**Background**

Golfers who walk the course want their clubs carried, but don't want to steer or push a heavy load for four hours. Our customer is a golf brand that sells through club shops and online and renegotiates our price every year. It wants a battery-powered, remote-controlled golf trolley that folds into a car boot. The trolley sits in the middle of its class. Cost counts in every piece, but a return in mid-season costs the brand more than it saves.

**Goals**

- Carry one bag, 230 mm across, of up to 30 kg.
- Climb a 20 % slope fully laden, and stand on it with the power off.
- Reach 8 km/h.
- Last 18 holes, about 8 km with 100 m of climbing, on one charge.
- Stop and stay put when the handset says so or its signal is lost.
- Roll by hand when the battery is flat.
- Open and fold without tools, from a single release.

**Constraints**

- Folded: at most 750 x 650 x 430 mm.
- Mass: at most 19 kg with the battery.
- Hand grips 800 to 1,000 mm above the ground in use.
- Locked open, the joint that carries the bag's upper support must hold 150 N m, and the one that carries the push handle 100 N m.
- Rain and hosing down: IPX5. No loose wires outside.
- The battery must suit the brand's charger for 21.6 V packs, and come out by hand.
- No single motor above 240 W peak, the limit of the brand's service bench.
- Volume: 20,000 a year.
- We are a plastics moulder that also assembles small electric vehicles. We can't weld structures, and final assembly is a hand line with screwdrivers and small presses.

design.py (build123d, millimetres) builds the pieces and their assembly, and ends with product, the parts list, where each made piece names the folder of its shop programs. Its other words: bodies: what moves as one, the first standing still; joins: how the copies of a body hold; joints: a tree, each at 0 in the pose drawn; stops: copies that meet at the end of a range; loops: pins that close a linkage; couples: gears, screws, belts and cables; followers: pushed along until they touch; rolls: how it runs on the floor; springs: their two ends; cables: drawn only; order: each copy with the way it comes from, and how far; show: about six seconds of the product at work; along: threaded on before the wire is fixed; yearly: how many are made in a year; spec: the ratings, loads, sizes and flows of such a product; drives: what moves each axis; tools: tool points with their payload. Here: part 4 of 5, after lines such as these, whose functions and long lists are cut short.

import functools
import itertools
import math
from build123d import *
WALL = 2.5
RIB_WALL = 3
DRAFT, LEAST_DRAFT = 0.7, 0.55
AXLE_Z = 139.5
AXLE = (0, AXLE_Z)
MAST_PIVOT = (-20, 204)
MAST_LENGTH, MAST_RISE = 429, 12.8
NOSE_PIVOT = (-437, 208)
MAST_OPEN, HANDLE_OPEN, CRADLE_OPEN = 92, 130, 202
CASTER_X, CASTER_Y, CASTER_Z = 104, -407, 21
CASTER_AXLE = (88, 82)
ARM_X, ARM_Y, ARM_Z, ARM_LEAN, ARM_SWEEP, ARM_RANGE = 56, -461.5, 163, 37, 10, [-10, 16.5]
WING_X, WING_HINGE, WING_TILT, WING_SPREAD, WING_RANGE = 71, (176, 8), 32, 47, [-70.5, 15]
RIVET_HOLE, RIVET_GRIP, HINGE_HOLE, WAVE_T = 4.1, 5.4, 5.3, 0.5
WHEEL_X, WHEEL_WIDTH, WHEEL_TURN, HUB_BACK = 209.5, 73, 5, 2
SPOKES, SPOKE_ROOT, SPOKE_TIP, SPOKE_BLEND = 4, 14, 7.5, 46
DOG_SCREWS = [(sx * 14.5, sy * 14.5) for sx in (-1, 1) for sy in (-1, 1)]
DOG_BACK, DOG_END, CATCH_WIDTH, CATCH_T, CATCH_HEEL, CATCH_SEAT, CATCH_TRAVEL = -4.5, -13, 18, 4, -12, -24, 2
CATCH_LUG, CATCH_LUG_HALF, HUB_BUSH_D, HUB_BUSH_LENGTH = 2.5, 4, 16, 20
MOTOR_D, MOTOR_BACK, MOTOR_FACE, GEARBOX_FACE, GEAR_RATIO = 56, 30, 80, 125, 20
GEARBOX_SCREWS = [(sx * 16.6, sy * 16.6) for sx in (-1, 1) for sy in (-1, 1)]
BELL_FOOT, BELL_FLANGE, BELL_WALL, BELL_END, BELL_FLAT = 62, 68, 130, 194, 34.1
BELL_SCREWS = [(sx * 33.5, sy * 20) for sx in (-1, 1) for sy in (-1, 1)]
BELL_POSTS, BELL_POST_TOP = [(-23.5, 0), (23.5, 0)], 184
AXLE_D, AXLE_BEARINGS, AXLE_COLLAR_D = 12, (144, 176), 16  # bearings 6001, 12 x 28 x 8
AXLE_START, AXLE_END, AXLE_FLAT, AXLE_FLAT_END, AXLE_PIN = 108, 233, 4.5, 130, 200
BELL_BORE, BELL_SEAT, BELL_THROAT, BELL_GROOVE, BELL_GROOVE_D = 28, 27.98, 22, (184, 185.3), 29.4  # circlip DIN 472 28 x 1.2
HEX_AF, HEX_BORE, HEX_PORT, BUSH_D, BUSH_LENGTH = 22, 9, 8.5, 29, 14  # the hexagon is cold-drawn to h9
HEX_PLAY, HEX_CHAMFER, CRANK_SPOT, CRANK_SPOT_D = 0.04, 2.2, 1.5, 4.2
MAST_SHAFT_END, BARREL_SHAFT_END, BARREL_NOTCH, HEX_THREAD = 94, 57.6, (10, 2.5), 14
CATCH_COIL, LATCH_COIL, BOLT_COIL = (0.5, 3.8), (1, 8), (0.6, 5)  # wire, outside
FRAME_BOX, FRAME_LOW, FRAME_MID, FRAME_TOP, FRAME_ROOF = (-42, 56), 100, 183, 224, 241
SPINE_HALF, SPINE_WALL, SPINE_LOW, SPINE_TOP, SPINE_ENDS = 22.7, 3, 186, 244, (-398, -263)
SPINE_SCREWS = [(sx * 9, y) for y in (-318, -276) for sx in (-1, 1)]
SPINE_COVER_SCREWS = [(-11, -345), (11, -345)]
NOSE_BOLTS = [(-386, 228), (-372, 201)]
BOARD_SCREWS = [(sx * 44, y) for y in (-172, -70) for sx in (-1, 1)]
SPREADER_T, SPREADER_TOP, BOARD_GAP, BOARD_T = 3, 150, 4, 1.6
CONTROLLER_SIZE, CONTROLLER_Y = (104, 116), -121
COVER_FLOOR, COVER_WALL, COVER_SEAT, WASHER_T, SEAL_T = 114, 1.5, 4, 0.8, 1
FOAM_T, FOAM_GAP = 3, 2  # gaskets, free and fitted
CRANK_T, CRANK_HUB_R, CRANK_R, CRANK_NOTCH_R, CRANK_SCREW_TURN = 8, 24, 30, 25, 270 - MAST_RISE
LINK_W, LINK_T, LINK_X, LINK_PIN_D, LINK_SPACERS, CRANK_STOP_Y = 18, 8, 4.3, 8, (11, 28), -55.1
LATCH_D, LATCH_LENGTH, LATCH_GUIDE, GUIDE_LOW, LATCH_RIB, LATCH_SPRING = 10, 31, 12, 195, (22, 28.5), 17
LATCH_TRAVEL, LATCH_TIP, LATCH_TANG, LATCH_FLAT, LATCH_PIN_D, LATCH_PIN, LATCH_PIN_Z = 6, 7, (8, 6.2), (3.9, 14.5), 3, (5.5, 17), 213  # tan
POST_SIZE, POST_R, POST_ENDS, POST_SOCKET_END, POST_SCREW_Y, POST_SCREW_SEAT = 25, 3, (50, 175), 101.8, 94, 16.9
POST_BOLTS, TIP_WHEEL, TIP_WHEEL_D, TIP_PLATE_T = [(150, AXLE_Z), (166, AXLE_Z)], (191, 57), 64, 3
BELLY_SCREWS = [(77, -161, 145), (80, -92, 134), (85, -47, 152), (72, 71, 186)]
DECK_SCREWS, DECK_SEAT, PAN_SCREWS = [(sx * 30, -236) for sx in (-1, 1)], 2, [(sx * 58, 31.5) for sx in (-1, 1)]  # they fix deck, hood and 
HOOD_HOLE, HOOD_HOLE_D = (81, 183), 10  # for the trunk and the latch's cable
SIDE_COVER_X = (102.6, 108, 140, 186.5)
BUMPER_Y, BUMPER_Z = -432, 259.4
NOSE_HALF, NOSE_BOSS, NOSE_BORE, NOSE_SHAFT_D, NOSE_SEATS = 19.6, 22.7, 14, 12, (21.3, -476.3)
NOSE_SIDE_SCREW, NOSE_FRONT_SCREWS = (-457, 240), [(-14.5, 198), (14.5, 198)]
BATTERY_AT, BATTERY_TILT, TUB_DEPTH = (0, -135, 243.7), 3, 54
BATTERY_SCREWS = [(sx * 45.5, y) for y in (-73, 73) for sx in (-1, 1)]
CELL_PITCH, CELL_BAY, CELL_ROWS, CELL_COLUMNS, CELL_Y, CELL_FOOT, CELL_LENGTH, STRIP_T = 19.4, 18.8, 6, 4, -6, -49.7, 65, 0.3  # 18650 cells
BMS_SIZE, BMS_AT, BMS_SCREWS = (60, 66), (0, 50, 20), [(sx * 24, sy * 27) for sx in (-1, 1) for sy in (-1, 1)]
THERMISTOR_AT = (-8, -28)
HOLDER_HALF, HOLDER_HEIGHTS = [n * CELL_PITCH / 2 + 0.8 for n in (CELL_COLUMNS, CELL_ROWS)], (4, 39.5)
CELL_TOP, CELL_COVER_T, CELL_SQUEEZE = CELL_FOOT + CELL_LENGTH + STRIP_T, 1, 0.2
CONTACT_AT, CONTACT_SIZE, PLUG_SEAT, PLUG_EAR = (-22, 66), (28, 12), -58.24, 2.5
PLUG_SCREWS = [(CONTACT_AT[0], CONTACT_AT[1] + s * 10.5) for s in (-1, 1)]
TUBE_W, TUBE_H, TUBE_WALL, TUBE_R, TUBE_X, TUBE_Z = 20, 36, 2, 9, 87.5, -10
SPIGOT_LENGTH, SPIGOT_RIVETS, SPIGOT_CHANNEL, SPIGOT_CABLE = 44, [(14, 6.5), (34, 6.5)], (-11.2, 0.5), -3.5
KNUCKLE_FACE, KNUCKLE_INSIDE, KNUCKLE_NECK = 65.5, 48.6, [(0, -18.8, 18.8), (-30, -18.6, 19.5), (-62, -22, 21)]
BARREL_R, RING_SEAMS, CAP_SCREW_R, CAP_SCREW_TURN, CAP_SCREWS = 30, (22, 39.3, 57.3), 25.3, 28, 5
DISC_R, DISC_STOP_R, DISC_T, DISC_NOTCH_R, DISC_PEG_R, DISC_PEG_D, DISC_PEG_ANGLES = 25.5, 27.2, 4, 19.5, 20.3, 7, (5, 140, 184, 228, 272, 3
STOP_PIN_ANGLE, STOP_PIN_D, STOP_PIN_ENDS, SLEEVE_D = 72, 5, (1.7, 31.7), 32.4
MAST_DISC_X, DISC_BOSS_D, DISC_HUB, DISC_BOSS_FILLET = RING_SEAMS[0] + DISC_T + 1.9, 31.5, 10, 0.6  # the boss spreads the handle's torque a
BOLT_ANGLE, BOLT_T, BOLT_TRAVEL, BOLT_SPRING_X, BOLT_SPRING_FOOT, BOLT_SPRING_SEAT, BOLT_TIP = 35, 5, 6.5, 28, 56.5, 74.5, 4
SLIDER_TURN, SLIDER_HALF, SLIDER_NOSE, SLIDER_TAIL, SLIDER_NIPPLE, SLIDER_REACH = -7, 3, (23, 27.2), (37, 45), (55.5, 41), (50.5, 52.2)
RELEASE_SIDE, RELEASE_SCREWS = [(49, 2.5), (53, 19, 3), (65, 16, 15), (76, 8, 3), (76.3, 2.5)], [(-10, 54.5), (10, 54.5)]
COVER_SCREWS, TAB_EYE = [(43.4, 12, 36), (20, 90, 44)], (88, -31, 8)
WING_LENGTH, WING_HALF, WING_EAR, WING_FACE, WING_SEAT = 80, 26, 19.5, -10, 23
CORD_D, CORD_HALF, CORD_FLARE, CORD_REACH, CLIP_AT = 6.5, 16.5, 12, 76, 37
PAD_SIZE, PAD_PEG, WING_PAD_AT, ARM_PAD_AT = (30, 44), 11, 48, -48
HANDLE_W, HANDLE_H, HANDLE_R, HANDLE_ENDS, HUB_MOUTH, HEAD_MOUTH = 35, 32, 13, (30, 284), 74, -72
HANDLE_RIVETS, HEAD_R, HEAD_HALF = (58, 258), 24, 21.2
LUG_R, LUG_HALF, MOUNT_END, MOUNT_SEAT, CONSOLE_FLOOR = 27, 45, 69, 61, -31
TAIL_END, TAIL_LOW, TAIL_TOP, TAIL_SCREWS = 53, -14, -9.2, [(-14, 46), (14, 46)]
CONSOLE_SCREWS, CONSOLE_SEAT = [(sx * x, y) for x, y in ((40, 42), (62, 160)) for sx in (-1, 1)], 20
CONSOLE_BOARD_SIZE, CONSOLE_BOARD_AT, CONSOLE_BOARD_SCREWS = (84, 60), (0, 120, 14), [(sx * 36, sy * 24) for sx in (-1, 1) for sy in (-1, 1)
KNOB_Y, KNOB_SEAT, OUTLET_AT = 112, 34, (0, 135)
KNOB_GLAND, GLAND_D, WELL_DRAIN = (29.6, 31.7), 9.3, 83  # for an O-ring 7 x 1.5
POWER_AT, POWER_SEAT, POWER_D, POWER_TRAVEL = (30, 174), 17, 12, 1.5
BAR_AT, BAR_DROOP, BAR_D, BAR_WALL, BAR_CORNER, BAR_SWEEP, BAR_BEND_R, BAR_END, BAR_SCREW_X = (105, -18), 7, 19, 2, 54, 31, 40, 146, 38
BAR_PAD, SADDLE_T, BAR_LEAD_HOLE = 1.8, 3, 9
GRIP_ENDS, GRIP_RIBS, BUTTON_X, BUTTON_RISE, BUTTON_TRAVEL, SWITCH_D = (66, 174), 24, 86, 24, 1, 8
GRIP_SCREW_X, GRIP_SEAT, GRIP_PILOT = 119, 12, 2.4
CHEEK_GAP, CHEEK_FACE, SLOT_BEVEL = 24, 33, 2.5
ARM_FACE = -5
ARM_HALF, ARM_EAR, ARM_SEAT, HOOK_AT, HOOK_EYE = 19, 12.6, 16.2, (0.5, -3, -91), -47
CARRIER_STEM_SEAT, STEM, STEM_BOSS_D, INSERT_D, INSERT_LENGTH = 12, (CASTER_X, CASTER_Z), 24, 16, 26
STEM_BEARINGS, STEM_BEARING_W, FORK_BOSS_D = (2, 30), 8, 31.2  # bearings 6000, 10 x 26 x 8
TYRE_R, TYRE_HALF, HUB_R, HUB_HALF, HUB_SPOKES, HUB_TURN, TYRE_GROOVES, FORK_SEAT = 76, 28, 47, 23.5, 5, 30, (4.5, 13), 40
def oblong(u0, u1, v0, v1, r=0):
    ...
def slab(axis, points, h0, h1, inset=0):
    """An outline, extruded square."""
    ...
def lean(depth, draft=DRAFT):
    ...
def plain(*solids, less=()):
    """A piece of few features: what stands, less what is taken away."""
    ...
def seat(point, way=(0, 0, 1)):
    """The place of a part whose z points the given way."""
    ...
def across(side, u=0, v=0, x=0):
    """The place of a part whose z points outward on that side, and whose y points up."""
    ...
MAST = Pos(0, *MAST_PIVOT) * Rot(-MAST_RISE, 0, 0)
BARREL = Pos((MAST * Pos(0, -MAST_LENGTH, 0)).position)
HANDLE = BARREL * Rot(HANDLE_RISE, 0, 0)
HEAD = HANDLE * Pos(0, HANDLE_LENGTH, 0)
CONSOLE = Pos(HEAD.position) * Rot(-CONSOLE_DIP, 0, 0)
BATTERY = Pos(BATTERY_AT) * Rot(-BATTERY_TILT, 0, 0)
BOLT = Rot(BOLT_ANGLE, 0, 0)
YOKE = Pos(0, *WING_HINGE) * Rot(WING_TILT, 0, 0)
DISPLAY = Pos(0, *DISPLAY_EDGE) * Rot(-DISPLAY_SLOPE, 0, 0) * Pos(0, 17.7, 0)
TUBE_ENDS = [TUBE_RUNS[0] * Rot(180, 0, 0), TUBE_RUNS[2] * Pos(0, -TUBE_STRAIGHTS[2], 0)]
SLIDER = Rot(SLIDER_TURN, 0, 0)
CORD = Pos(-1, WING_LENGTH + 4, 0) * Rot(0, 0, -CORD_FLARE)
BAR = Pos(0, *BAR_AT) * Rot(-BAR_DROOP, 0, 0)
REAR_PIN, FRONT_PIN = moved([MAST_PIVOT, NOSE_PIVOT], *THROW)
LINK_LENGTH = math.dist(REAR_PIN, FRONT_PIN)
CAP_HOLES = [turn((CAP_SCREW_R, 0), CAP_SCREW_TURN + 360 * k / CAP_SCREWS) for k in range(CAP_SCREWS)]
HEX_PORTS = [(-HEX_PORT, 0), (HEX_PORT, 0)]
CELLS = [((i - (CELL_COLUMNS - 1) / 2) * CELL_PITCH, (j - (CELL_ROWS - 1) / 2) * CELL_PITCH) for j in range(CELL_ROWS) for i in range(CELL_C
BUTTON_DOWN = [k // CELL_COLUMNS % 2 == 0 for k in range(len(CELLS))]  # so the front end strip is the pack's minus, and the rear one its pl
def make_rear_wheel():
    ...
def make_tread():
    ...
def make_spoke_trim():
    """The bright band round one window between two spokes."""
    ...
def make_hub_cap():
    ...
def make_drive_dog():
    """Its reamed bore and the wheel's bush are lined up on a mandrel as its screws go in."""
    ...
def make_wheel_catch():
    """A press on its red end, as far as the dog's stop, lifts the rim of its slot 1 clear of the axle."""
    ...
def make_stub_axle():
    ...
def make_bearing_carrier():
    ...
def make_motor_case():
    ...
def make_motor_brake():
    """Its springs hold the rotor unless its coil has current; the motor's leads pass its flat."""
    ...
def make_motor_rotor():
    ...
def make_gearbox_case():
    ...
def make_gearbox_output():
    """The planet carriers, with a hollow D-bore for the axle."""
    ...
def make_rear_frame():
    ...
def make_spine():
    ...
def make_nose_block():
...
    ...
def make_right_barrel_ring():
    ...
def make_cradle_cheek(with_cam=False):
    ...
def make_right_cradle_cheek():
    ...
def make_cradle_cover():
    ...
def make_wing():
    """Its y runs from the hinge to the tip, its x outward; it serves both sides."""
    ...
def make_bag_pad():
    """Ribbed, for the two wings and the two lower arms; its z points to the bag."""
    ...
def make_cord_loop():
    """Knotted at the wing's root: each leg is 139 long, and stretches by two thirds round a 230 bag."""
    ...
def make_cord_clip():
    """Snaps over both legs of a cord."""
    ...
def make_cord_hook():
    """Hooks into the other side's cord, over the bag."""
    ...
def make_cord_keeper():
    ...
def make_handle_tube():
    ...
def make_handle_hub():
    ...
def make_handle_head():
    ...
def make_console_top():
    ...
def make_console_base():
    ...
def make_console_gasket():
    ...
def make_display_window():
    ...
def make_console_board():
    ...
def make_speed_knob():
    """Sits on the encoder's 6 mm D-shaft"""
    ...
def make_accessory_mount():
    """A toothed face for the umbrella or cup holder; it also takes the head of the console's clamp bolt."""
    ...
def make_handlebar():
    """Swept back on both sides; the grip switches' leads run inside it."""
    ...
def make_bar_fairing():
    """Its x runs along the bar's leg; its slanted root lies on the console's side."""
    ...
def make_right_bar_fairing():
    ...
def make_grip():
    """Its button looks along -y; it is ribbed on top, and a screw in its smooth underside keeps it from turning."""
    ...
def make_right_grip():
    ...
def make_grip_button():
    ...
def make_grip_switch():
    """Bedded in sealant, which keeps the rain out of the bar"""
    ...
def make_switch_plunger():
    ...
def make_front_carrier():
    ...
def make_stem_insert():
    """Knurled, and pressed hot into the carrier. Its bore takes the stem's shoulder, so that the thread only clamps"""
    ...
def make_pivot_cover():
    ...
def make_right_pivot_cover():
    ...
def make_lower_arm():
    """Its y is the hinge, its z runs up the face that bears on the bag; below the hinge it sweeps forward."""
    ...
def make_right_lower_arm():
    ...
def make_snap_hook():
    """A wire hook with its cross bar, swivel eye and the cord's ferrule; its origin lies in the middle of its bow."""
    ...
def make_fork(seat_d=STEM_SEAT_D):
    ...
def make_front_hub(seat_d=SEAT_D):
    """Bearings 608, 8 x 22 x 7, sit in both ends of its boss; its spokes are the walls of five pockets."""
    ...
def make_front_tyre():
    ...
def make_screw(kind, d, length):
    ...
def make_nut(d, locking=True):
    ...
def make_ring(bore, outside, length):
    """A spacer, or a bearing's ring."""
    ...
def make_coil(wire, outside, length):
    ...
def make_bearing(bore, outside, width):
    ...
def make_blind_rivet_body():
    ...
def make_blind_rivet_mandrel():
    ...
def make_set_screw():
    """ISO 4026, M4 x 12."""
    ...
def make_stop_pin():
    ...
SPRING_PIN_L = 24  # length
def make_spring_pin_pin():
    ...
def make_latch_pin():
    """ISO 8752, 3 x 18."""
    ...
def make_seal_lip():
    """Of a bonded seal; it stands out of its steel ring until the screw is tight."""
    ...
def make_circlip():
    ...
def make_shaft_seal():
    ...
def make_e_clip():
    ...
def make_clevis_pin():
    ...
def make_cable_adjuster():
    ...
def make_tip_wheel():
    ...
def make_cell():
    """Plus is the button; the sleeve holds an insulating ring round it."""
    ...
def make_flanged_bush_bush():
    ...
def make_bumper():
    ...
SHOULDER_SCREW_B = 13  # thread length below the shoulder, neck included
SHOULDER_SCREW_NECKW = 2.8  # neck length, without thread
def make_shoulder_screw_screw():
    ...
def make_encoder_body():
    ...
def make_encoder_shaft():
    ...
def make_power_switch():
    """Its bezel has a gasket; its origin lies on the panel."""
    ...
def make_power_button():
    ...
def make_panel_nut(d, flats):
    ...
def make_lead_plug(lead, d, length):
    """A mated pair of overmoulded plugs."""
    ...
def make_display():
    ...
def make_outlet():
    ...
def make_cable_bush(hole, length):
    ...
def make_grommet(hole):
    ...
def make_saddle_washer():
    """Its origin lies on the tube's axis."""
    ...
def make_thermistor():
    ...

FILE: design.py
def make_tube_plug():
    section = oblong(-POST_SIZE / 2, POST_SIZE / 2, -POST_SIZE / 2, POST_SIZE / 2, POST_R)
    return plain(slab("y", section, 0, 2.5, inset=0.1), slab("y", section, -5, 0, inset=TUBE_WALL - 0.04))


# ---- Places
SIDES = (1, -1)
FLIP = {1: Location(), -1: Rot(0, 180, 0)}
BARREL_AXIS = (BARREL.position.Y, BARREL.position.Z)
KNUCKLE = MAST * Pos(0, -MAST_LENGTH, 0)
LEGS = [CONSOLE * BAR * Pos(s * BAR_CORNER, 0, 0) * Rot(0, 0, s * BAR_SWEEP) for s in SIDES]
DRIVES = [across(s, *AXLE) for s in SIDES]
AXLES = [drive * Rot(0, 0, s * WHEEL_TURN) for s, drive in zip(SIDES, DRIVES)]
WHEELS = [axle * Pos(0, 0, WHEEL_X) for axle in AXLES]
WINGS = [BARREL * YOKE * Pos(s * WING_X, 0, 0) * Rot(0, 0, -s * WING_SPREAD) * FLIP[s] for s in SIDES]
GRIPS = [leg * Rot(-BUTTON_RISE, 0, 0) * FLIP[s] for s, leg in zip(SIDES, LEGS)]
ARMS = [Pos(s * ARM_X, ARM_Y, ARM_Z) * Rot(0, -s * ARM_LEAN, 0) for s in SIDES]
SWEPT_ARMS = [arm * Rot(-ARM_SWEEP, 0, 0) for arm in ARMS]
HOOKS = [Pos((arm * Pos(s * HOOK_AT[0], *HOOK_AT[1:])).position) * Rot(-ARM_SWEEP, 0, 0) for s, arm in zip(SIDES, SWEPT_ARMS)]
CASTERS = [Pos(s * CASTER_X, CASTER_Y, CASTER_Z) for s in SIDES]
STEMS = [caster * Rot(-90, 0, 0) for caster in CASTERS]
FRONT_WHEELS = [caster * across(1, *CASTER_AXLE) for caster in CASTERS]
CONTROLLER = Pos(0, CONTROLLER_Y, BOARD_Z) * FLIP[-1]
ENCODER = CONSOLE * Pos(0, KNOB_Y, CONSOLE_BOARD_AT[2] + BOARD_T)
POWER = CONSOLE * Pos(*POWER_AT, POWER_SEAT)
CAM_SLIDER = KNUCKLE * SLIDER * FLIP[-1]
MOTOR_PLUG, SENSOR_PLUG, TRUNK_PLUG = (62, -70, 83), (46, -105, 97), (HOOD_HOLE[0], 52, 142)
LATCH_NOSE = MAST_PIVOT[0] + CRANK_NOTCH_R
PLATE_FACE = POST_SIZE / 2 + TIP_PLATE_T
DOWN, AFT = (0, 0, -1), (0, 1, 0)


def on_side(side, frame, *at):
    """A point of a frame on the left, or its mirror image on the right."""
    p = (frame * Pos(*at)).position
    return Vector(side * p.X, p.Y, p.Z)


def rivet_at(side, end, at):
    head = on_side(side, MAST * end, -TUBE_W / 2, *at)
    return seat(head, head - on_side(side, MAST * end, 0, *at))

RIVETS = [*(rivet_at(s, end, at) for s in SIDES for end in TUBE_ENDS for at in SPIGOT_RIVETS), *(HANDLE * seat((0, y, 2 - HANDLE_H / 2 - RIVET_GRIP), DOWN) for y in HANDLE_RIVETS)]
HINGE_WASHERS = [*(BARREL * YOKE * seat((s * WING_X, 0, e * (WING_EAR - 0.26)), (0, 0, e)) for s in SIDES for e in SIDES), *(seat((s * ARM_X, ARM_Y + e * ARM_EAR, ARM_Z), (0, e, 0)) for s in SIDES for e in SIDES)]
PADS = [*(wing * Location(Plane((WING_FACE, WING_PAD_AT, 0), (0, 0, 1), (-1, 0, 0))) for wing in WINGS), *(arm * Location(Plane((s * ARM_FACE, 0, ARM_PAD_AT), AFT, (-s, 0, 0))) for s, arm in zip(SIDES, SWEPT_ARMS))]


if __name__ == "__main__":
    made = functools.cache(lambda maker: maker())
    tapping = functools.partial(make_screw, "TAPPING")
    axle_inner, axle_outer = make_bearing(AXLE_D, BELL_BORE, 8)
    stem_inner, stem_outer = make_bearing(10, 26, STEM_BEARING_W)
    wheel_inner, wheel_outer = make_bearing(8, 22, 7)
    assembly = Compound(children=[
        make_rear_frame(),  # Rear frame-1
        make_spine(),  # Spine-1
        make_nose_block(),  # Nose block-1
        *[Pos(*p, SPINE_TOP) * make_screw("ISO7380", 6, 16) for p in SPINE_SCREWS],  # Spine screw
        *[across(1, *p, SPINE_HALF) * make_screw("ISO7380", 5, 50) for p in NOSE_BOLTS],  # Nose bolt
        *[across(-1, *p, SPINE_HALF) * make_nut(5, False) for p in NOSE_BOLTS],  # Nose nut
        *[across(s, *NOSE_PIVOT, NOSE_BOSS) * made(make_flanged_bush_bush) for s in SIDES],  # Nose bush
        make_nose_plate(),  # Nose plate-1
        *[at * tapping(2.9, 9.5) for at in (*(across(s, *NOSE_SIDE_SCREW, NOSE_SEATS[0]) for s in SIDES), *(seat((x, NOSE_SEATS[1], z), (0, -1, 0)) for x, z in NOSE_FRONT_SCREWS))],  # Nose plate screw
        make_nose_cap(),  # Nose cap-1
        Pos(0, BUMPER_Y, BUMPER_Z) * make_bumper(),  # Bumper-1
        Pos(0, BUMPER_Y, BUMPER_Z + 2.8) * tapping(3.5, 19),  # Bumper screw-1
        make_spine_cover(),  # Spine cover-1
        *[seat((*p, SPINE_TOP - SPINE_WALL), DOWN) * tapping(3.5, 13) for p in SPINE_COVER_SCREWS],  # Spine cover screw
        make_battery_deck(),  # Battery deck-1
        make_rear_hood(),  # Rear hood-1
        make_belly_pan(),  # Belly pan-1
        *[seat((s * x, y, z - WALL), DOWN) * tapping(3.5, 13) for x, y, z in BELLY_SCREWS for s in SIDES],  # Belly screw
        *[Pos(*p, FRAME_ROOF + DECK_SEAT) * tapping(3.5, 9.5) for p in DECK_SCREWS],  # Deck screw
        *[seat((*p, FRAME_LOW - WALL), DOWN) * tapping(3.5, 9.5) for p in PAN_SCREWS],  # Pan screw
        make_side_cover(),  # Side cover-1
        make_right_side_cover(),  # Right side cover-1
        *[drive * Pos(*p, SIDE_COVER_X[3]) * tapping(3.5, 9.5) for drive in DRIVES for p in BELL_POSTS],  # Side cover screw
        Pos(0, CONTROLLER_Y, SPREADER_TOP - SPREADER_T) * make_heat_spreader(),  # Heat spreader-1
        Pos(0, CONTROLLER_Y, BOARD_Z) * make_gap_pad(),  # Gap pad-1
        *[Pos(*p, BOARD_Z) * make_ring(4.3, 8, BOARD_GAP) for p in BOARD_SCREWS],  # Board spacer
        CONTROLLER * make_controller_board(),  # Controller board-1
        Pos(0, CONTROLLER_Y, SPREADER_TOP - SPREADER_T - FOAM_T) * make_controller_gasket(),  # Controller gasket-1
        Pos(0, CONTROLLER_Y, 0) * make_controller_cover(),  # Controller cover-1
        *[seat((x, y + CONTROLLER_Y, COVER_FLOOR), DOWN) * make_grommet(d) for x, y, d in LEAD_HOLES if d == 5],  # Lead grommet
        *[seat((x, y + CONTROLLER_Y, COVER_FLOOR), DOWN) * make_grommet(d) for x, y, d in LEAD_HOLES if d == 8],  # Motor grommet
        *[seat((*p, BOARD_Z - BOARD_T - COVER_SEAT), DOWN) * make_ring(5.6, 7, SEAL_T) for p in BOARD_SCREWS],  # Screw seal ring
        *[seat((*p, BOARD_Z - BOARD_T - COVER_SEAT), DOWN) * made(make_seal_lip) for p in BOARD_SCREWS],  # Screw seal lip
        *[seat((*p, BOARD_Z - BOARD_T - COVER_SEAT - SEAL_T), DOWN) * make_screw("ISO4762", 4, 25) for p in BOARD_SCREWS],  # Controller screw
        BATTERY * make_battery_plug(),  # Battery plug-1
        *[BATTERY * seat((*p, PLUG_SEAT - PLUG_EAR), DOWN) * make_screw("ISO7380", 3, 6) for p in PLUG_SCREWS],  # Plug screw
        make_anti_tip_post(),  # Anti-tip post-1
        *[Pos(0, y, AXLE_Z) * Rot(0, 0, angle) * made(make_tube_plug) for y, angle in zip(POST_ENDS, (180, 0))],  # Tube plug
        *[across(1, 0, 0, x) * made(make_anti_tip_plate) for x in (POST_SIZE / 2, -POST_SIZE / 2 - TIP_PLATE_T)],  # Anti-tip plate
        *[across(1, *p, PLATE_FACE) * make_screw("ISO7380", 5, 40) for p in POST_BOLTS],  # Anti-tip bolt
        *[across(-1, *p, PLATE_FACE) * make_nut(5) for p in POST_BOLTS],  # Anti-tip nut
        across(1, *TIP_WHEEL) * make_tip_wheel(),  # Anti-tip wheel-1
        across(1, *TIP_WHEEL, PLATE_FACE) * make_screw("ISO7380", 8, 45),  # Anti-tip axle-1
        across(-1, *TIP_WHEEL, PLATE_FACE) * make_nut(8),  # Anti-tip axle nut-1
        Pos(0, POST_SCREW_Y, AXLE_Z + POST_SCREW_SEAT) * make_screw("ISO7380", 5, 45),  # Post screw-1
        seat((0, POST_SCREW_Y, AXLE_Z - POST_SCREW_SEAT), DOWN) * make_nut(5),  # Post nut-1
        *[drive * made(make_bearing_carrier) for drive in DRIVES],  # Bearing carrier
        *[drive * Pos(*p, BELL_FLANGE) * make_screw("ISO4762", 5, 16) for drive in DRIVES for p in BELL_SCREWS],  # Carrier screw
        *[drive * made(make_motor_case) for drive in DRIVES],  # Motor stator
        *[drive * made(make_motor_brake) for drive in DRIVES],  # Motor brake
        *[drive * made(make_motor_rotor) for drive in DRIVES],  # Motor rotor
        *[drive * made(make_gearbox_case) for drive in DRIVES],  # Gearbox case
        *[axle * made(make_gearbox_output) for axle in AXLES],  # Gearbox output
        *[seat(on_side(s, Location(), *MOTOR_PLUG), AFT) * make_lead_plug(6, 13, 50) for s in SIDES],  # Motor plug
        *[seat(on_side(s, Location(), *SENSOR_PLUG), AFT) * make_lead_plug(4, 10, 40) for s in SIDES],  # Sensor plug
        Pos(TRUNK_PLUG) * make_lead_plug(4, 7, 34),  # Trunk plug-1
        *[drive * Pos(*p, BELL_WALL) * make_screw("ISO4762", 4, 12) for drive in DRIVES for p in GEARBOX_SCREWS],  # Gearbox screw
        *[axle * made(make_stub_axle) for axle in AXLES],  # Stub axle
        *[drive * Pos(0, 0, z) * axle_inner for drive in DRIVES for z in AXLE_BEARINGS],  # Axle bearing inner
        *[drive * Pos(0, 0, z) * axle_outer for drive in DRIVES for z in AXLE_BEARINGS],  # Axle bearing outer
        *[drive * Pos(0, 0, BELL_GROOVE[0]) * made(make_circlip) for drive in DRIVES],  # Circlip
        *[drive * seat((0, 0, BELL_END - 0.5), DOWN) * made(make_shaft_seal) for drive in DRIVES],  # Shaft seal
        *[axle * Pos(SPRING_PIN_L / 2, 0, AXLE_PIN) * Rot(0, 90, 0) * made(make_spring_pin_pin) for axle in AXLES],  # Drive pin
        *[wheel * made(make_rear_wheel) for wheel in WHEELS],  # Rear wheel
        *[wheel * Pos(0, 0, HUB_BACK) * make_ring(AXLE_D, HUB_BUSH_D + 0.05, HUB_BUSH_LENGTH) for wheel in WHEELS],  # Hub bush
        *[wheel * made(make_tread) for wheel in WHEELS],  # Tread
        *[wheel * Rot(0, 0, 360 * k / SPOKES) * made(make_spoke_trim) for wheel in WHEELS for k in range(SPOKES)],  # Spoke trim
        *[wheel * made(make_hub_cap) for wheel in WHEELS],  # Hub cap
        *[wheel * made(make_drive_dog) for wheel in WHEELS],  # Drive dog
        *[wheel * seat((*p, DOG_BACK), DOWN) * tapping(4.2, 19) for wheel in WHEELS for p in DOG_SCREWS],  # Dog screw
        *[wheel * made(make_wheel_catch) for wheel in WHEELS],  # Wheel catch
        *[wheel * seat((0, CATCH_SEAT, HUB_BACK - 2.1), AFT) * make_coil(*CATCH_COIL, CATCH_HEEL - CATCH_SEAT) for wheel in WHEELS],  # Catch spring
        BATTERY * make_battery_tub(),  # Battery tub-1
        BATTERY * make_battery_lid(),  # Battery lid-1
        BATTERY * make_battery_gasket(),  # Battery gasket-1
        *[BATTERY * seat((*p, -6 - WALL), DOWN) * make_ring(3.6, 6.8, WASHER_T) for p in BATTERY_SCREWS],  # Battery washer
        *[BATTERY * seat((*p, -6 - WALL - WASHER_T), DOWN) * tapping(3.5, 13) for p in BATTERY_SCREWS],  # Battery screw
        BATTERY * make_battery_socket(),  # Battery socket-1
        BATTERY * Pos(0, 0, WALL - TUB_DEPTH) * make_cell_pad(),  # Cell pad-1
        *[BATTERY * Pos(x, y + CELL_Y, CELL_FOOT + CELL_LENGTH * down) * Rot(180 * down, 0, 0) * made(make_cell) for (x, y), down in zip(CELLS, BUTTON_DOWN)],  # Cell
        *[BATTERY * Pos(0, CELL_Y, CELL_FOOT + z) * made(make_cell_holder) for z in HOLDER_HEIGHTS],  # Cell holder
        *[BATTERY * Pos(0, row_y(row + 0.5), CELL_FOOT + (CELL_LENGTH if row % 2 else -STRIP_T)) * made(make_bridge_strip) for row in range(CELL_ROWS - 1)],  # Bridge strip
        *[BATTERY * Pos(0, row_y(row), CELL_FOOT + CELL_LENGTH) * made(make_end_strip) for row in (0, CELL_ROWS - 1)],  # End strip
        BATTERY * Pos(*THERMISTOR_AT, CELL_FOOT + CELL_LENGTH + STRIP_T) * make_thermistor(),  # Thermistor-1
        BATTERY * Pos(0, 0, CELL_TOP) * make_cell_cover(),  # Cell cover-1
        BATTERY * Pos(BMS_AT) * make_protection_board(),  # Protection board-1
        *[BATTERY * Pos(BMS_AT) * seat((*p, 0), DOWN) * tapping(2.9, 6.5) for p in BMS_SCREWS],  # Protection board screw
        MAST * make_mast_shaft(),  # Mast shaft-1
        *[across(s, *at, x) * Rot(0, 0, -s * MAST_RISE) * made(make_hex_bush) for at, x in ((MAST_PIVOT, BELL_FLANGE), (BARREL_AXIS, RING_SEAMS[0] + DISC_T + 0.2)) for s in SIDES],  # Hex bush
        across(1, *MAST_PIVOT) * make_mast_crank(),  # Mast crank-1
        MAST * seat((0, 0, CRANK_SPOT + 0.3 - HEX_AF / 2 - 12), DOWN) * make_set_screw(),  # Crank screw-1
        across(1, *FRONT_PIN, LINK_X) * Rot(0, 0, math.degrees(math.asin((REAR_PIN[1] - FRONT_PIN[1]) / LINK_LENGTH))) * make_fold_link(),  # Fold link-1
        across(1, *REAR_PIN, -CRANK_T / 2) * make_clevis_pin(),  # Clevis pin-1
        across(1, *REAR_PIN, LINK_X + LINK_T + 0.1) * make_e_clip(),  # Link clip-1
        Pos(0, LATCH_NOSE, MAST_PIVOT[1]) * Rot(-90, 0, 0) * make_latch_bolt(),  # Latch bolt-1
        Pos(*LATCH_PIN, GUIDE_LOW) * make_latch_pin(),  # Latch pin-1
        seat((0, LATCH_NOSE + LATCH_LENGTH, MAST_PIVOT[1]), AFT) * make_coil(*LATCH_COIL, LATCH_SPRING),  # Latch spring-1
        seat((0, FRAME_BOX[1], MAST_PIVOT[1]), AFT) * make_cable_adjuster(),  # Cable adjuster-1
        MAST * make_mast_socket(),  # Mast socket-1
        MAST * make_right_mast_socket(),  # Right mast socket-1
        MAST * make_mast_tube(),  # Mast tube-1
        MAST * make_right_mast_tube(),  # Right mast tube-1
        *[at * made(make_blind_rivet_body) for at in RIVETS],  # Rivet
        *[at * made(make_blind_rivet_mandrel) for at in RIVETS],  # Rivet mandrel
        KNUCKLE * make_knuckle(),  # Knuckle-1
        KNUCKLE * make_right_knuckle(),  # Right knuckle-1
        *[frame * across(s, *p, x) * make_screw("ISO4762", 4, 12) for frame, x in ((MAST, MAST_SHAFT_END + RIB_WALL), (KNUCKLE, BARREL_SHAFT_END + 2.7)) for s in SIDES for p in HEX_PORTS],  # Shaft screw
        CAM_SLIDER * make_cam_slider(),  # Cam slider-1
        KNUCKLE * make_barrel_cap(),  # Barrel cap-1
        KNUCKLE * make_right_barrel_cap(),  # Right barrel cap-1
        *[KNUCKLE * across(s, *p, KNUCKLE_FACE + 1.4) * tapping(2.9, 9.5) for s in SIDES for p in CAP_HOLES],  # Cap screw
        KNUCKLE * make_barrel_shaft(),  # Barrel shaft-1
        across(1, *BARREL_AXIS, MAST_DISC_X) * make_mast_disc(),  # Mast disc-1
        across(1, *BARREL_AXIS, -MAST_DISC_X) * make_right_mast_disc(),  # Right mast disc-1
        *[across(1, *BARREL_AXIS, s * (RING_SEAMS[0] + DISC_T / 2) - DISC_T / 2) * made(make_handle_disc) for s in SIDES],  # Handle disc
        BARREL * BOLT * make_lock_bolt(),  # Lock bolt-1
        BARREL * BOLT * make_release(),  # Release-1
        *[BARREL * BOLT * seat((*p, -BOLT_T / 2), DOWN) * tapping(2.9, 13) for p in RELEASE_SCREWS],  # Release screw
        *[BARREL * BOLT * seat((s * BOLT_SPRING_X, BOLT_SPRING_FOOT, 0), AFT) * make_coil(*BOLT_COIL, BOLT_SPRING_SEAT - BOLT_SPRING_FOOT) for s in SIDES],  # Bolt spring
        BARREL * make_barrel_ring(),  # Barrel ring-1
        BARREL * make_right_barrel_ring(),  # Right barrel ring-1
        BARREL * make_cradle_cheek(),  # Cradle cheek-1
        BARREL * make_right_cradle_cheek(),  # Right cradle cheek-1
        *[BARREL * across(1, *p, s * RING_SEAT) * FLIP[s] * tapping(2.9, 9.5) for s in SIDES for p in RING_SCREWS],  # Ring screw
        BARREL * make_cradle_cover(),  # Cradle cover-1
        *[BARREL * Pos(s * x, y, z + 2) * tapping(2.9, 9.5) for x, y, z in COVER_SCREWS for s in SIDES],  # Cradle cover screw
        *[wing * made(make_wing) for wing in WINGS],  # Wing
        *[BARREL * YOKE * Pos(s * WING_X, 0, WING_SEAT) * make_screw("ISO7380", 5, 55) for s in SIDES],  # Wing bolt
        *[at * make_nut(5) for at in (*(BARREL * YOKE * seat((s * WING_X, 0, -WING_SEAT), DOWN) for s in SIDES), *(seat((s * ARM_X, ARM_Y + ARM_SEAT, ARM_Z), AFT) for s in SIDES))],  # Hinge nut
        *[at * make_ring(HINGE_HOLE, 10, WAVE_T) for at in HINGE_WASHERS],  # Wave washer
        *[at * made(make_bag_pad) for at in PADS],  # Bag pad
        *[wing * made(make_cord_loop) for wing in WINGS],  # Cord loop
        *[wing * CORD * Pos(0, CLIP_AT, 0) * made(make_cord_clip) for wing in WINGS],  # Cord clip
        WINGS[0] * CORD * Pos(0, CORD_REACH, 0) * make_cord_hook(),  # Cord hook-1
        WINGS[1] * CORD * Pos(0, CORD_REACH, 0) * make_cord_keeper(),  # Cord keeper-1
        HANDLE * make_handle_hub(),  # Handle hub-1
        *[BARREL * across(s, *STOP_PIN, STOP_PIN_ENDS[0]) * made(make_stop_pin) for s in SIDES],  # Stop pin
        HANDLE * make_handle_tube(),  # Handle tube-1
        HEAD * make_handle_head(),  # Handle head-1
        CONSOLE * make_console_base(),  # Console base-1
        *[CONSOLE * Pos(*p, TAIL_TOP - lean(11, LEAST_DRAFT)) * tapping(4.2, 16) for p in TAIL_SCREWS],  # Tail screw
        CONSOLE * make_console_top(),  # Console top-1
        *[CONSOLE * seat((*p, CONSOLE_SEAT - WALL), DOWN) * tapping(3.5, 13) for p in CONSOLE_SCREWS],  # Console screw
        *[CONSOLE * FLIP[s] * made(make_accessory_mount) for s in SIDES],  # Accessory mount
        CONSOLE * across(1, 0, 0, MOUNT_SEAT) * make_screw("ISO4762", 6, 130),  # Console bolt-1
        CONSOLE * across(-1, 0, 0, MOUNT_SEAT) * make_nut(6),  # Console nut-1
        CONSOLE * DISPLAY * make_display_window(),  # Display window-1
        CONSOLE * DISPLAY * make_display(),  # Display-1
        CONSOLE * Pos(CONSOLE_BOARD_AT) * make_console_board(),  # Console board-1
        *[CONSOLE * Pos(CONSOLE_BOARD_AT) * seat((*p, 0), DOWN) * tapping(2.9, 9.5) for p in CONSOLE_BOARD_SCREWS],  # Console board screw
        ENCODER * make_encoder_body(),  # Encoder body-1
        ENCODER * make_encoder_shaft(),  # Encoder shaft-1
        CONSOLE * Pos(0, KNOB_Y, KNOB_SEAT + 1) * make_speed_knob(),  # Speed knob-1
        CONSOLE * Pos(*OUTLET_AT, CONSOLE_FLOOR) * make_outlet(),  # USB outlet-1
        CONSOLE * Pos(*OUTLET_AT, CONSOLE_FLOOR + WALL) * make_panel_nut(16, 19),  # Outlet nut-1
        CONSOLE * Pos(0, 0, -FOAM_T) * make_console_gasket(),  # Console gasket-1
        CONSOLE * Pos(0, KNOB_Y, sum(KNOB_GLAND) / 2) * Solid.make_torus(4.25, 0.75),  # Encoder seal-1
        POWER * make_power_switch(),  # Power switch-1
        POWER * make_power_button(),  # Power button-1
        POWER * Pos(0, 0, -WALL - 3) * make_panel_nut(POWER_D, 14),  # Switch nut-1
        CONSOLE * BAR * make_handlebar(),  # Handlebar-1
        CONSOLE * BAR * seat((0, 0, BAR_D / 2), DOWN) * make_cable_bush(BAR_LEAD_HOLE, 3.5),  # Bar bush-1
        *[CONSOLE * seat((s * BAR_SCREW_X, BAR_AT[0], CONSOLE_FLOOR - BAR_PAD), DOWN) * make_screw("ISO7380", 5, 35) for s in SIDES],  # Bar bolt

        *[CONSOLE * Pos(s * BAR_SCREW_X, *BAR_AT) * made(make_saddle_washer) for s in SIDES],  # Saddle washer
        *[CONSOLE * Pos(s * BAR_SCREW_X, BAR_AT[0], BAR_AT[1] + BAR_D / 2 + SADDLE_T) * make_nut(5) for s in SIDES],  # Bar nut
        LEGS[0] * make_bar_fairing(),  # Bar fairing-1
        LEGS[1] * make_right_bar_fairing(),  # Right bar fairing-1
        GRIPS[0] * make_grip(),  # Grip-1
        GRIPS[1] * make_right_grip(),  # Right grip-1
        *[grip * seat((GRIP_SCREW_X, 0, -s * GRIP_SEAT), (0, 0, -s)) * tapping(2.9, 9.5) for s, grip in zip(SIDES, GRIPS)],  # Grip screw
        *[grip * made(make_grip_switch) for grip in GRIPS],  # Grip switch
        *[grip * made(make_switch_plunger) for grip in GRIPS],  # Switch plunger
        *[grip * made(make_grip_button) for grip in GRIPS],  # Grip button
        make_front_carrier(),  # Front carrier-1
        across(1, *NOSE_PIVOT) * make_nose_shaft(),  # Nose shaft-1
        across(1, *FRONT_PIN) * make_link_pin(),  # Link pin-1
        across(1, *FRONT_PIN, LINK_X + LINK_T + 0.3) * make_ring(8.2, 12, LINK_SPACERS[0]),  # Short link spacer-1
        across(-1, *FRONT_PIN, 0.1 - LINK_X) * make_ring(8.2, 12, LINK_SPACERS[1]),  # Long link spacer-1
        make_pivot_cover(),  # Pivot cover-1
        make_right_pivot_cover(),  # Right pivot cover-1
        *[across(s, *NOSE_PIVOT, CHEEK_FACE) * make_ring(6.2, 9, 2) for s in SIDES],  # Pivot sleeve
        *[across(s, *NOSE_PIVOT, CHEEK_FACE + 2) * make_screw("ISO7380", 6, 12) for s in SIDES],  # Pivot screw
        *[across(s, *FRONT_PIN, CHEEK_FACE + 1.5) * make_screw("ISO7380", 3, 8) for s in SIDES],  # Link pin screw
        ARMS[0] * make_lower_arm(),  # Lower arm-1
        ARMS[1] * make_right_lower_arm(),  # Right lower arm-1
        *[seat((s * ARM_X, ARM_Y - ARM_SEAT, ARM_Z), (0, -1, 0)) * make_screw("ISO7380", 5, 40) for s in SIDES],  # Arm bolt
        *[hook * made(make_snap_hook) for hook in HOOKS],  # Snap hook
        *[stem * made(make_stem_insert) for stem in STEMS],  # Stem insert
        *[stem * Pos(0, 0, -CARRIER_STEM_SEAT) * made(make_shoulder_screw_screw) for stem in STEMS],  # Caster stem
        *[stem * make_ring(10.1, 13.5, STEM_BEARINGS[0]) for stem in STEMS],  # Stem washer
        *[stem * Pos(0, 0, STEM_BEARINGS[0] + STEM_BEARING_W) * make_ring(10.1, 13.5, STEM_BEARINGS[1] - STEM_BEARINGS[0] - STEM_BEARING_W) for stem in STEMS],  # Stem spacer
        *[stem * Pos(0, 0, z) * stem_inner for stem in STEMS for z in STEM_BEARINGS],  # Stem bearing inner
        *[stem * Pos(0, 0, z) * stem_outer for stem in STEMS for z in STEM_BEARINGS],  # Stem bearing outer
        *[caster * made(make_fork) for caster in CASTERS],  # Fork
        *[wheel * Rot(0, 0, HUB_TURN) * made(make_front_hub) for wheel in FRONT_WHEELS],  # Front hub
        *[wheel * made(make_front_tyre) for wheel in FRONT_WHEELS],  # Front tyre
        *[wheel * Pos(0, 0, z) * wheel_inner for wheel in FRONT_WHEELS for z in (HUB_HALF - 7, -HUB_HALF)],  # Wheel bearing inner
        *[wheel * Pos(0, 0, z) * wheel_outer for wheel in FRONT_WHEELS for z in (HUB_HALF - 7, -HUB_HALF)],  # Wheel bearing outer
        *[wheel * Pos(0, 0, 7 - HUB_HALF) * make_ring(8.1, 12, 2 * HUB_HALF - 14) for wheel in FRONT_WHEELS],  # Wheel spacer
        *[wheel * FLIP[s] * Pos(0, 0, HUB_HALF) * make_ring(8.1, 12, 7.5) for wheel in FRONT_WHEELS for s in SIDES],  # Wheel washer
        *[wheel * Pos(0, 0, FORK_SEAT) * make_screw("ISO4762", 8, 90) for wheel in FRONT_WHEELS],  # Front axle
        *[wheel * FLIP[-1] * Pos(0, 0, FORK_SEAT) * make_nut(8) for wheel in FRONT_WHEELS],  # Front axle nut
    ])


def all_of(name, count):
    return [f"{name}-{k + 1}" for k in range(count)]


def half_of(side, *kinds):
    """The copies on one side (0 left, 1 right) of pieces given by name, or as (name, copies a side)."""
    kinds = [(kind, 1) if isinstance(kind, str) else kind for kind in kinds]
    return [f"{name}-{side * count + k + 1}" for name, count in kinds for k in range(count)]


def handed(side, name):
    return f"Right {name.lower()}-1" if side else f"{name}-1"


def rivets(*numbers):
    return [f"{part}-{n}" for n in numbers for part in ("Rivet", "Rivet mandrel")]


def point(frame, *at):
    return list((frame * Pos(*at)).position)


def way(frame, *to):
    return list((frame * Pos(*to)).position - frame.position)


def put(copies, come_from=None, travel=60, **more):
    return {"put": [copies] if isinstance(copies, str) else copies, **({"from": list(come_from), "travel": travel} if come_from else {}), **more}


def shop(material, finish, *names, **more):
    return {name: {"folder": name.lower().replace(" ", "_").replace("-", "_"), "material": material, "finish": finish, **more} for name in names}


def stock(what, *names, **more):
    return {name: {"bought": what, **more} for name in names}


def thread(male, d, pitch, start, end):
    return {"male": male, "d": d, "pitch": pitch, "from": list(start), "to": list(end)}


HANDS = ("left", "right")
UP = (0, 0, 1)
OUT = [(s, 0, 0) for s in SIDES]
BLACK, GRAPHITE, RED = "#232325 plastic", "#38383b plastic", "#e0222e plastic"
RIVET = "blind rivet 4 x 10, dome, aluminium, grip 5 to 6.5"
POWER_SWITCH = "latching push switch 12 mm, 36 V 2 A, IP67, with panel gasket"
SCREW_SEAL = "bonded seal M4, 4.5 x 7 x 1, nitrile"
MOTOR_WATTS, MOTOR_RPM, GEAR_EFFICIENCY = 120, 3450, 0.9
BRAKE_TORQUE = 0.6
WHEEL_TORQUE = round(MOTOR_WATTS / (MOTOR_RPM * math.pi / 30) * GEAR_RATIO * GEAR_EFFICIENCY, 1)
GEAR_MOTOR = f"brushless planetary gear motor 56 mm, 21.6 V, {MOTOR_WATTS} W rated, {2 * MOTOR_WATTS} W peak, {MOTOR_RPM} rpm, gearbox {GEAR_RATIO}:1, Hall sensors, thermistor and spring-applied brake {BRAKE_TORQUE} N m"
PIECES = {
    **shop("PA6-GF50", BLACK, "Mast socket", "Right mast socket"),
    **shop("PA6-GF30", BLACK, "Rear wheel", "Nose block", "Knuckle", "Right knuckle", "Barrel ring", "Right barrel ring", "Cradle cheek", "Right cradle cheek", "Cradle cover", "Wing", "Handle hub", "Handle head", "Accessory mount", "Front carrier", "Lower arm", "Right lower arm", "Fork", "Front hub", "Console base"),
    **shop("PC-ABS", BLACK, "Belly pan", "Rear hood", "Side cover", "Right side cover", "Bar fairing", "Right bar fairing"),
    **shop("PA6-GF30", GRAPHITE, "Console top"),
    **shop("ASA", "#2c2c2e plastic", "Battery deck", "Spine cover", "Nose cap", "Nose plate"),
    **shop("ASA", BLACK, "Hub cap", "Barrel cap", "Right barrel cap", "Pivot cover", "Right pivot cover", "Speed knob"),
    **shop("ASA", "#d4d5da paint", "Spoke trim"),
    **shop("PC-ABS V0", BLACK, "Battery tub", "Cell holder", "Controller cover"),
    **shop("PC-ABS V0", "#c9cacf paint", "Battery lid"),
    **shop("PC", "clear", "Display window"),
    **shop("PA6", RED, "Release", "Grip button"),
    **shop("acetal (POM)", RED, "Wheel catch"),
    **shop("acetal (POM)", GRAPHITE, "Hex bush", "Cam slider", "Cord clip", "Cord hook", "Cord keeper"),
    **shop("TPU", "#29292b rubber", "Tread"),
    **shop("TPE", "#29292b rubber", "Grip", "Right grip", "Bag pad"),
    **shop("rubber NR", "#262628 rubber", "Front tyre"),
    **shop("rubber EPDM", "black rubber", "Cell pad", "Cell cover"),
    **shop("foam", "black rubber", "Battery gasket", "Controller gasket", "Console gasket"),  # closed-cell EPDM
    **shop("silicone", "#8fa3b8 rubber", "Gap pad"),
    **shop("aluminium A380", "aluminium", "Rear frame", "Bearing carrier", "Drive dog"),
    **shop("aluminium 6063-T6", "#4a4b4f paint", "Mast tube", "Right mast tube", "Handle tube", "Handlebar", "Anti-tip post"),
    **shop("aluminium 6061-T6", "aluminium", "Spine", "Mast shaft", "Barrel shaft"),
    **shop("aluminium 5052-H32", "aluminium", "Heat spreader"),
    **shop("mild steel S235", "black paint", "Anti-tip plate"),
    **shop("stainless steel 303", "stainless steel", "Nose shaft", "Stem insert"),
    **shop("stainless steel 420", "stainless steel", "Stub axle", "Link pin", "Latch bolt"),
    **shop("sintered steel", "zinc steel", "Mast crank", "Mast disc", "Right mast disc", "Handle disc", "Lock bolt"),
    **shop("structural steel S355", "zinc steel", "Fold link"),
    **shop("steel DC01", "nickel", "Bridge strip", "End strip"),
    **shop("stainless steel 304", "stainless steel", "Catch spring", "Latch spring", "Bolt spring"),
    **shop("FR4", "green", "Controller board", "Protection board", "Console board"),
    # Machine screws that have no lock nut come with a thread-locking patch.
    **stock("TAPPING 2.9x6.5", "Protection board screw"),
    **stock("TAPPING 2.9x9.5", "Nose plate screw", "Console board screw", "Ring screw", finish="stainless steel"),
    **stock("TAPPING 2.9x9.5", "Cap screw", "Cradle cover screw", "Grip screw", finish="black paint"),
    **stock("TAPPING 2.9x13", "Release screw", finish="stainless steel"),
    **stock("ISO4026 M4x12", "Crank screw", finish="stainless steel"),
    **stock("hardened dowel pin 5 m6 x 30, steel, ISO 8734", "Stop pin", material="hardened steel", finish="steel", grams=4.62),
    **stock("nylon spacer sleeve 8.2 x 12 x 11", "Short link spacer", material="PA6", finish="black plastic", grams=0.8),
    **stock("nylon spacer sleeve 8.2 x 12 x 28", "Long link spacer", material="PA6", finish="black plastic", grams=1.9),
    **stock("TAPPING 3.5x9.5", "Side cover screw", "Deck screw", "Pan screw", finish="stainless steel"),
    **stock("TAPPING 3.5x13", "Spine cover screw", "Belly screw", "Battery screw", "Console screw", finish="stainless steel"),
    **stock("TAPPING 3.5x19", "Bumper screw", finish="stainless steel"),
    **stock("TAPPING 4.2x16", "Tail screw", finish="stainless steel"),
    **stock("TAPPING 4.2x19", "Dog screw", finish="stainless steel"),
    **stock("ISO4762 M4x12", "Gearbox screw", "Shaft screw", finish="stainless steel"),
    **stock("ISO4762 M4x25", "Controller screw", finish="stainless steel"),
    **stock("ISO4762 M5x16", "Carrier screw", finish="stainless steel"),
    **stock("ISO4762 M6x130", "Console bolt", finish="stainless steel"),
    **stock("ISO7380 M3x6", "Plug screw", finish="stainless steel"),
    **stock("ISO7380 M5x35", "Bar bolt", finish="black paint"),
    **stock("ISO7380 M3x8", "Link pin screw", finish="stainless steel"),
    **stock("ISO7380 M5x40", "Anti-tip bolt", finish="stainless steel"),
    **stock("ISO7380 M5x45", "Post screw", finish="stainless steel"),
    **stock("ISO7380 M5x40", "Arm bolt", finish="black paint"),
    **stock("ISO7380 M5x50", "Nose bolt", finish="stainless steel"),
    **stock("ISO7380 M5x55", "Wing bolt", finish="stainless steel"),
    **stock("ISO7380 M6x12", "Pivot screw", finish="black paint"),
    **stock("ISO7380 M6x16", "Spine screw", finish="stainless steel"),
    **stock("ISO7380 M8x45", "Anti-tip axle", finish="stainless steel"),
    **stock("ISO4762 M8x90", "Front axle", finish="black paint"),
    **stock("ISO4032 M5", "Nose nut", finish="stainless steel"),
    **stock("ISO7040 M5", "Anti-tip nut", "Post nut", "Hinge nut", "Bar nut", finish="black paint"),
    **stock("ISO7040 M6", "Console nut", finish="stainless steel"),
    **stock("ISO7040 M8", "Anti-tip axle nut", "Front axle nut", finish="black paint"),
    **stock("slotted spring pin ISO 8752 5 x 24, heavy duty, 17.54 kN", "Drive pin", material="spring steel", finish="zinc steel", grams=2.2),
    **stock("DIN137 M5", "Wave washer", finish="stainless steel"),  # two to a hinge, 0.8 of travel together; the hinge's lock nut sets their squeeze
    **stock(SCREW_SEAL, "Screw seal ring", material="zinc steel", finish="zinc steel", grams=0.11),
    **stock(SCREW_SEAL, "Screw seal lip", material="rubber", finish="black rubber", grams=0.012),
    **stock("nylon sealing washer 3.6 x 6.8 x 0.8", "Battery washer", material="PA6", finish="white plastic", grams=0.03),
    **stock("nylon saddle washer M5, for 19 mm tube", "Saddle washer", material="PA6", finish="black plastic", grams=0.4),
    **stock("rubber grommet for a 5 mm hole, 5 x 3, 1.5 mm panel", "Lead grommet", material="rubber", finish="black rubber", grams=0.19, flexible=True),
    **stock("rubber grommet for an 8 mm hole, 8 x 5, 1.5 mm panel", "Motor grommet", material="rubber", finish="black rubber", grams=0.5, flexible=True),
    **stock("push-in cable bush 9 x 7.4", "Bar bush", material="PA6", finish="black plastic", grams=0.2),
    **stock("NTC thermistor 10 k, film type, 4 x 10", "Thermistor", material="PC", finish="amber plastic", grams=0.1),
    **stock("DIN6799 7", "Link clip"),
    **stock("ORING 7x1.5", "Encoder seal"),
    **stock("slotted spring pin ISO 8752 3 x 18, stainless", "Latch pin", material="stainless steel", finish="stainless steel", grams=0.6),
    **stock("sintered bronze bush 12 x 16 x 20", "Hub bush", material="sintered bronze", finish="bronze", grams=12),
    **stock("in-line plug pair, 3 poles, 15 A, keyed, IP67", "Motor plug", material="PVC", finish="black plastic", grams=9),
    **stock("in-line plug pair, 8 poles, 2 A, keyed, IP67", "Sensor plug", material="PVC", finish="black plastic", grams=4),
    **stock("in-line plug pair 7 mm, 6 poles, 2 A, keyed, IP67", "Trunk plug", material="PVC", finish="black plastic", grams=2),
    **stock(POWER_SWITCH, "Power switch", material="PA6", finish="black plastic", grams=4, threads=[thread(True, POWER_D, 0.75, (0, 0, 0), (0, 0, -10))]),
    **stock(POWER_SWITCH, "Power button", material="PA6", finish="black plastic", grams=0.5),
    **stock("panel nut M12 x 0.75", "Switch nut", material="brass", finish="nickel", grams=1.5, threads=[thread(False, POWER_D, 0.75, (0, 0, 0), (0, 0, 3))]),
    **stock("BEARING 6001", "Axle bearing inner", "Axle bearing outer"),
    **stock("BEARING 6000", "Stem bearing inner", "Stem bearing outer"),
    **stock("BEARING 608", "Wheel bearing inner", "Wheel bearing outer"),
    **stock("lithium-ion cell 18650, 3.6 V, 2.55 Ah, 8 A, nickel-plated steel can in a PET sleeve, with insulating ring", "Cell", material="mild steel", finish="nickel", grams=46),
    **stock(GEAR_MOTOR, "Motor stator", material="mild steel", finish="black paint", grams=540),
    **stock(GEAR_MOTOR, "Motor brake", material="mild steel", finish="zinc steel", grams=140),
    **stock(GEAR_MOTOR, "Motor rotor", material="mild steel", finish="steel", grams=220),
    **stock(GEAR_MOTOR, "Gearbox case", material="mild steel", finish="steel", grams=380, threads=[thread(False, 4, 0.7, (*p, GEARBOX_FACE), (*p, GEARBOX_FACE - 10)) for p in GEARBOX_SCREWS]),
    **stock(GEAR_MOTOR, "Gearbox output", material="hardened steel", finish="steel", grams=310),
    **stock("bore circlip DIN 472 28 x 1.2", "Circlip", material="spring steel", finish="blackened steel", grams=2, flexible=True),
    **stock("rotary shaft seal 12 x 28 x 7, type A, nbr", "Shaft seal", material="rubber", finish="black rubber", grams=6),
    **stock("flanged plain bush 12 x 14 x 12, flange 20, plastic", "Nose bush", material="filled pa6 with solid lubricant", finish="dark grey plastic", grams=0.94),
    **stock("rubber foot 20 x 10, screw-on", "Bumper", material="rubber", finish="black rubber", grams=3),
    **stock("aluminium spacer 4.3 x 8 x 4", "Board spacer", material="aluminium", finish="aluminium", grams=0.4),
    **stock("spacer sleeve 10 x 13.5 x 2, stainless", "Stem washer", material="stainless steel", finish="stainless steel", grams=1),
    **stock("spacer sleeve 10 x 13.5 x 20, stainless", "Stem spacer", material="stainless steel", finish="stainless steel", grams=10),
    **stock("spacer sleeve 8 x 12 x 33, stainless", "Wheel spacer", material="stainless steel", finish="stainless steel", grams=16),
    **stock("spacer sleeve 8 x 12 x 7.5, stainless", "Wheel washer", material="stainless steel", finish="stainless steel", grams=4),
    **stock("shoulder screw 10 x 50, M8, ISO 7379, 12.9, zinc flake", "Caster stem", material="alloy steel 12.9", finish="zinc steel", grams=45, threads=[thread(True, 8, 1.25, (0, 0, -SHOULDER_SCREW_NECKW), (0, 0, -SHOULDER_SCREW_B))]),
    **stock(RIVET, "Rivet", material="aluminium AlMg3.5", finish="black paint", grams=0.38, set=True),
    **stock(RIVET, "Rivet mandrel", material="mild steel", finish="zinc steel", grams=0.43, set=True),
    **stock("clevis pin 8 x 19 with groove, hardened, zinc flake", "Clevis pin", material="hardened steel", finish="zinc steel", grams=10),
    **stock("Bowden cable adjuster M12 x 10", "Cable adjuster", material="brass", finish="nickel", grams=13, threads=[thread(True, 12, 1.75, (0, 0, 0), (0, 0, -10))]),
    **stock("polyurethane wheel 64 x 24, plain bore 8", "Anti-tip wheel", material="PA6", finish="black plastic", grams=75),
    **stock("blade connector, 3 poles, 30 A, panel plug with two ears", "Battery plug", material="PA6", finish="black plastic", grams=12),
    **stock("blade connector, 3 poles, 30 A, panel socket", "Battery socket", material="PA6", finish="black plastic", grams=12),
    **stock("LED display module 116 x 22, 5 V 0.5 W, serial", "Display", material="PC", finish="black plastic", grams=22),
    **stock("rotary encoder EC11, 20 detents, 6 mm D-shaft, with push switch and shaft seal, IP67", "Encoder body", "Encoder shaft", material="zinc", finish="steel", grams=3),
    **stock("USB-C charging outlet, panel mount M16 x 1, 12 to 30 V in, 5 V 2 A out, IP65", "USB outlet", material="PC", finish="black plastic", grams=10, threads=[thread(True, 16, 1, (0, 0, 0), (0, 0, 12))]),
    **stock("panel nut M16 x 1", "Outlet nut", material="brass", finish="nickel", grams=3, threads=[thread(False, 16, 1, (0, 0, 0), (0, 0, 3))]),
    **stock("plug for square tube 25 x 2", "Tube plug", material="HDPE", finish="black plastic", grams=3),
    **stock("spacer sleeve 6.2 x 9 x 2, stainless", "Pivot sleeve", material="stainless steel", finish="stainless steel", grams=0.5),
    **stock("sealed push switch 8 mm, momentary, 50 mA, IP67", "Grip switch", "Switch plunger", material="PA6", finish="black plastic", grams=1),
    **stock("elastic cord 6.5 mm, sheathed", "Cord loop", material="rubber", finish="#4b4b4e rubber", grams=9),
    **stock("wire snap hook 60 x 4.5 with swivel eye and cord ferrule, stainless", "Snap hook", material="stainless steel", finish="chrome", grams=19),
}

WHEEL_PARTS = ("Rear wheel", "Hub bush", "Tread", ("Spoke trim", SPOKES), "Hub cap", "Drive dog", ("Dog screw", 4), "Wheel catch", "Catch spring")
BODIES = {
    "chassis": ["Rear frame-1"],
    "mast": ["Mast shaft-1", *all_of("Hex bush", 4), "Mast crank-1", "Crank screw-1", "Clevis pin-1", "Link clip-1", "Barrel shaft-1", *rivets(*range(1, 9)), *all_of("Shaft screw", 8), *all_of("Cap screw", 2 * CAP_SCREWS), *(handed(k, name) for k in (0, 1) for name in ("Mast disc", "Mast tube", "Mast socket", "Knuckle", "Barrel cap"))],
    "link": ["Fold link-1"],
    "latch": ["Latch bolt-1"],
    "slider": ["Cam slider-1"],
    "power button": ["Power button-1"],
    "cradle": ["Cradle cover-1", *all_of("Cradle cover screw", 4), *all_of("Ring screw", 4), *all_of("Bolt spring", 2), *all_of("Wing bolt", 2), "Hinge nut-1", "Hinge nut-2", *half_of(0, ("Wave washer", 4)), *(handed(k, name) for k in (0, 1) for name in ("Barrel ring", "Cradle cheek"))],
    "release": ["Lock bolt-1", "Release-1", *all_of("Release screw", 2)],
    "handle": ["Handle hub-1", "Handle tube-1", "Handle head-1", *rivets(9, 10), "Console base-1", "Console top-1", "Console bolt-1", "Console nut-1", "Display window-1", "Display-1", "Console board-1", "Encoder body-1", "USB outlet-1", "Outlet nut-1", "Console gasket-1", "Encoder seal-1", "Power switch-1", "Switch nut-1", "Handlebar-1", "Bar bush-1", "Bar fairing-1", "Right bar fairing-1", "Grip-1", "Right grip-1", *all_of("Console screw", 4), *all_of("Console board screw", 4), *(copy for name in ("Handle disc", "Stop pin", "Accessory mount", "Tail screw", "Bar bolt", "Saddle washer", "Bar nut", "Grip screw", "Grip switch") for copy in all_of(name, 2))],
    "knob": ["Speed knob-1", "Encoder shaft-1"],
    "carrier": ["Front carrier-1", "Nose shaft-1", "Link pin-1", "Short link spacer-1", "Long link spacer-1", "Pivot cover-1", "Right pivot cover-1", "Hinge nut-3", "Hinge nut-4", *half_of(1, ("Wave washer", 4)), *all_of("Stem bearing inner", 4), *(copy for name in ("Pivot screw", "Pivot sleeve", "Link pin screw", "Arm bolt", "Stem insert", "Caster stem", "Stem washer", "Stem spacer") for copy in all_of(name, 2))],
    "anti-tip wheel": ["Anti-tip wheel-1"],
}
FREED = {"release": BOLT_TRAVEL}
HALF_OPEN = {**FREED, "cradle": HANDLE_OPEN + 3, "handle": 90}
OPEN = {**FREED, "cradle": CRADLE_OPEN, "handle": HANDLE_OPEN, "mast": MAST_OPEN}
JOINTS = [
    {"name": "mast", "type": "hinge", "on": "chassis", "moves": "mast", "at": [0, *MAST_PIVOT], "axis": [-1, 0, 0], "range": [0, MAST_OPEN], "after": HALF_OPEN, "lifted": True, "holds_by": ["Latch bolt-1", "Mast crank-1"]},
    {"name": "carrier", "type": "hinge", "on": "chassis", "moves": "carrier", "at": [0, *NOSE_PIVOT], "axis": [-1, 0, 0]},
    {"name": "link", "type": "hinge", "on": "mast", "moves": "link", "at": [LINK_X, *REAR_PIN], "axis": [1, 0, 0]},
    {"name": "cradle", "type": "hinge", "on": "mast", "moves": "cradle", "at": [0, *BARREL_AXIS], "axis": [1, 0, 0], "range": [0, CRADLE_OPEN], "after": {**FREED, "handle": 6, "mast": 12, "slider": LATCH_TRAVEL}, "holds_by": ["Lock bolt-1", "Mast disc-1"]},
    {"name": "handle", "type": "hinge", "on": "mast", "moves": "handle", "at": [0, *BARREL_AXIS], "axis": [1, 0, 0], "range": [0, HANDLE_OPEN], "after": {**FREED, "cradle": HALF_OPEN["cradle"]}, "holds_by": ["Lock bolt-1", "Handle disc-1"]},
    {"name": "release", "type": "slide", "on": "cradle", "moves": "release", "at": point(BARREL * BOLT, 0, 50, 0), "axis": way(BOLT, 0, 1, 0), "range": [0, BOLT_TRAVEL]},
    {"name": "latch", "type": "slide", "on": "chassis", "moves": "latch", "at": [0, LATCH_GUIDE, MAST_PIVOT[1]], "axis": AFT, "range": [0, LATCH_TRAVEL]},
    {"name": "slider", "type": "slide", "on": "mast", "moves": "slider", "at": point(CAM_SLIDER, KNUCKLE_FACE - 2.5, SLIDER_NOSE[1], 0), "axis": way(CAM_SLIDER, 0, -1, 0), "range": [0, LATCH_TRAVEL]},
    {"name": "power", "type": "slide", "on": "handle", "moves": "power button", "at": point(POWER, 0, 0, 0), "axis": way(CONSOLE, *DOWN), "range": [0, POWER_TRAVEL]},
    {"name": "speed knob", "type": "hinge", "on": "handle", "moves": "knob", "at": point(ENCODER, 0, 0, 10), "axis": way(CONSOLE, *UP)},
    {"name": "anti-tip roll", "type": "hinge", "on": "chassis", "moves": "anti-tip wheel", "at": [0, *TIP_WHEEL], "axis": [1, 0, 0]},
]
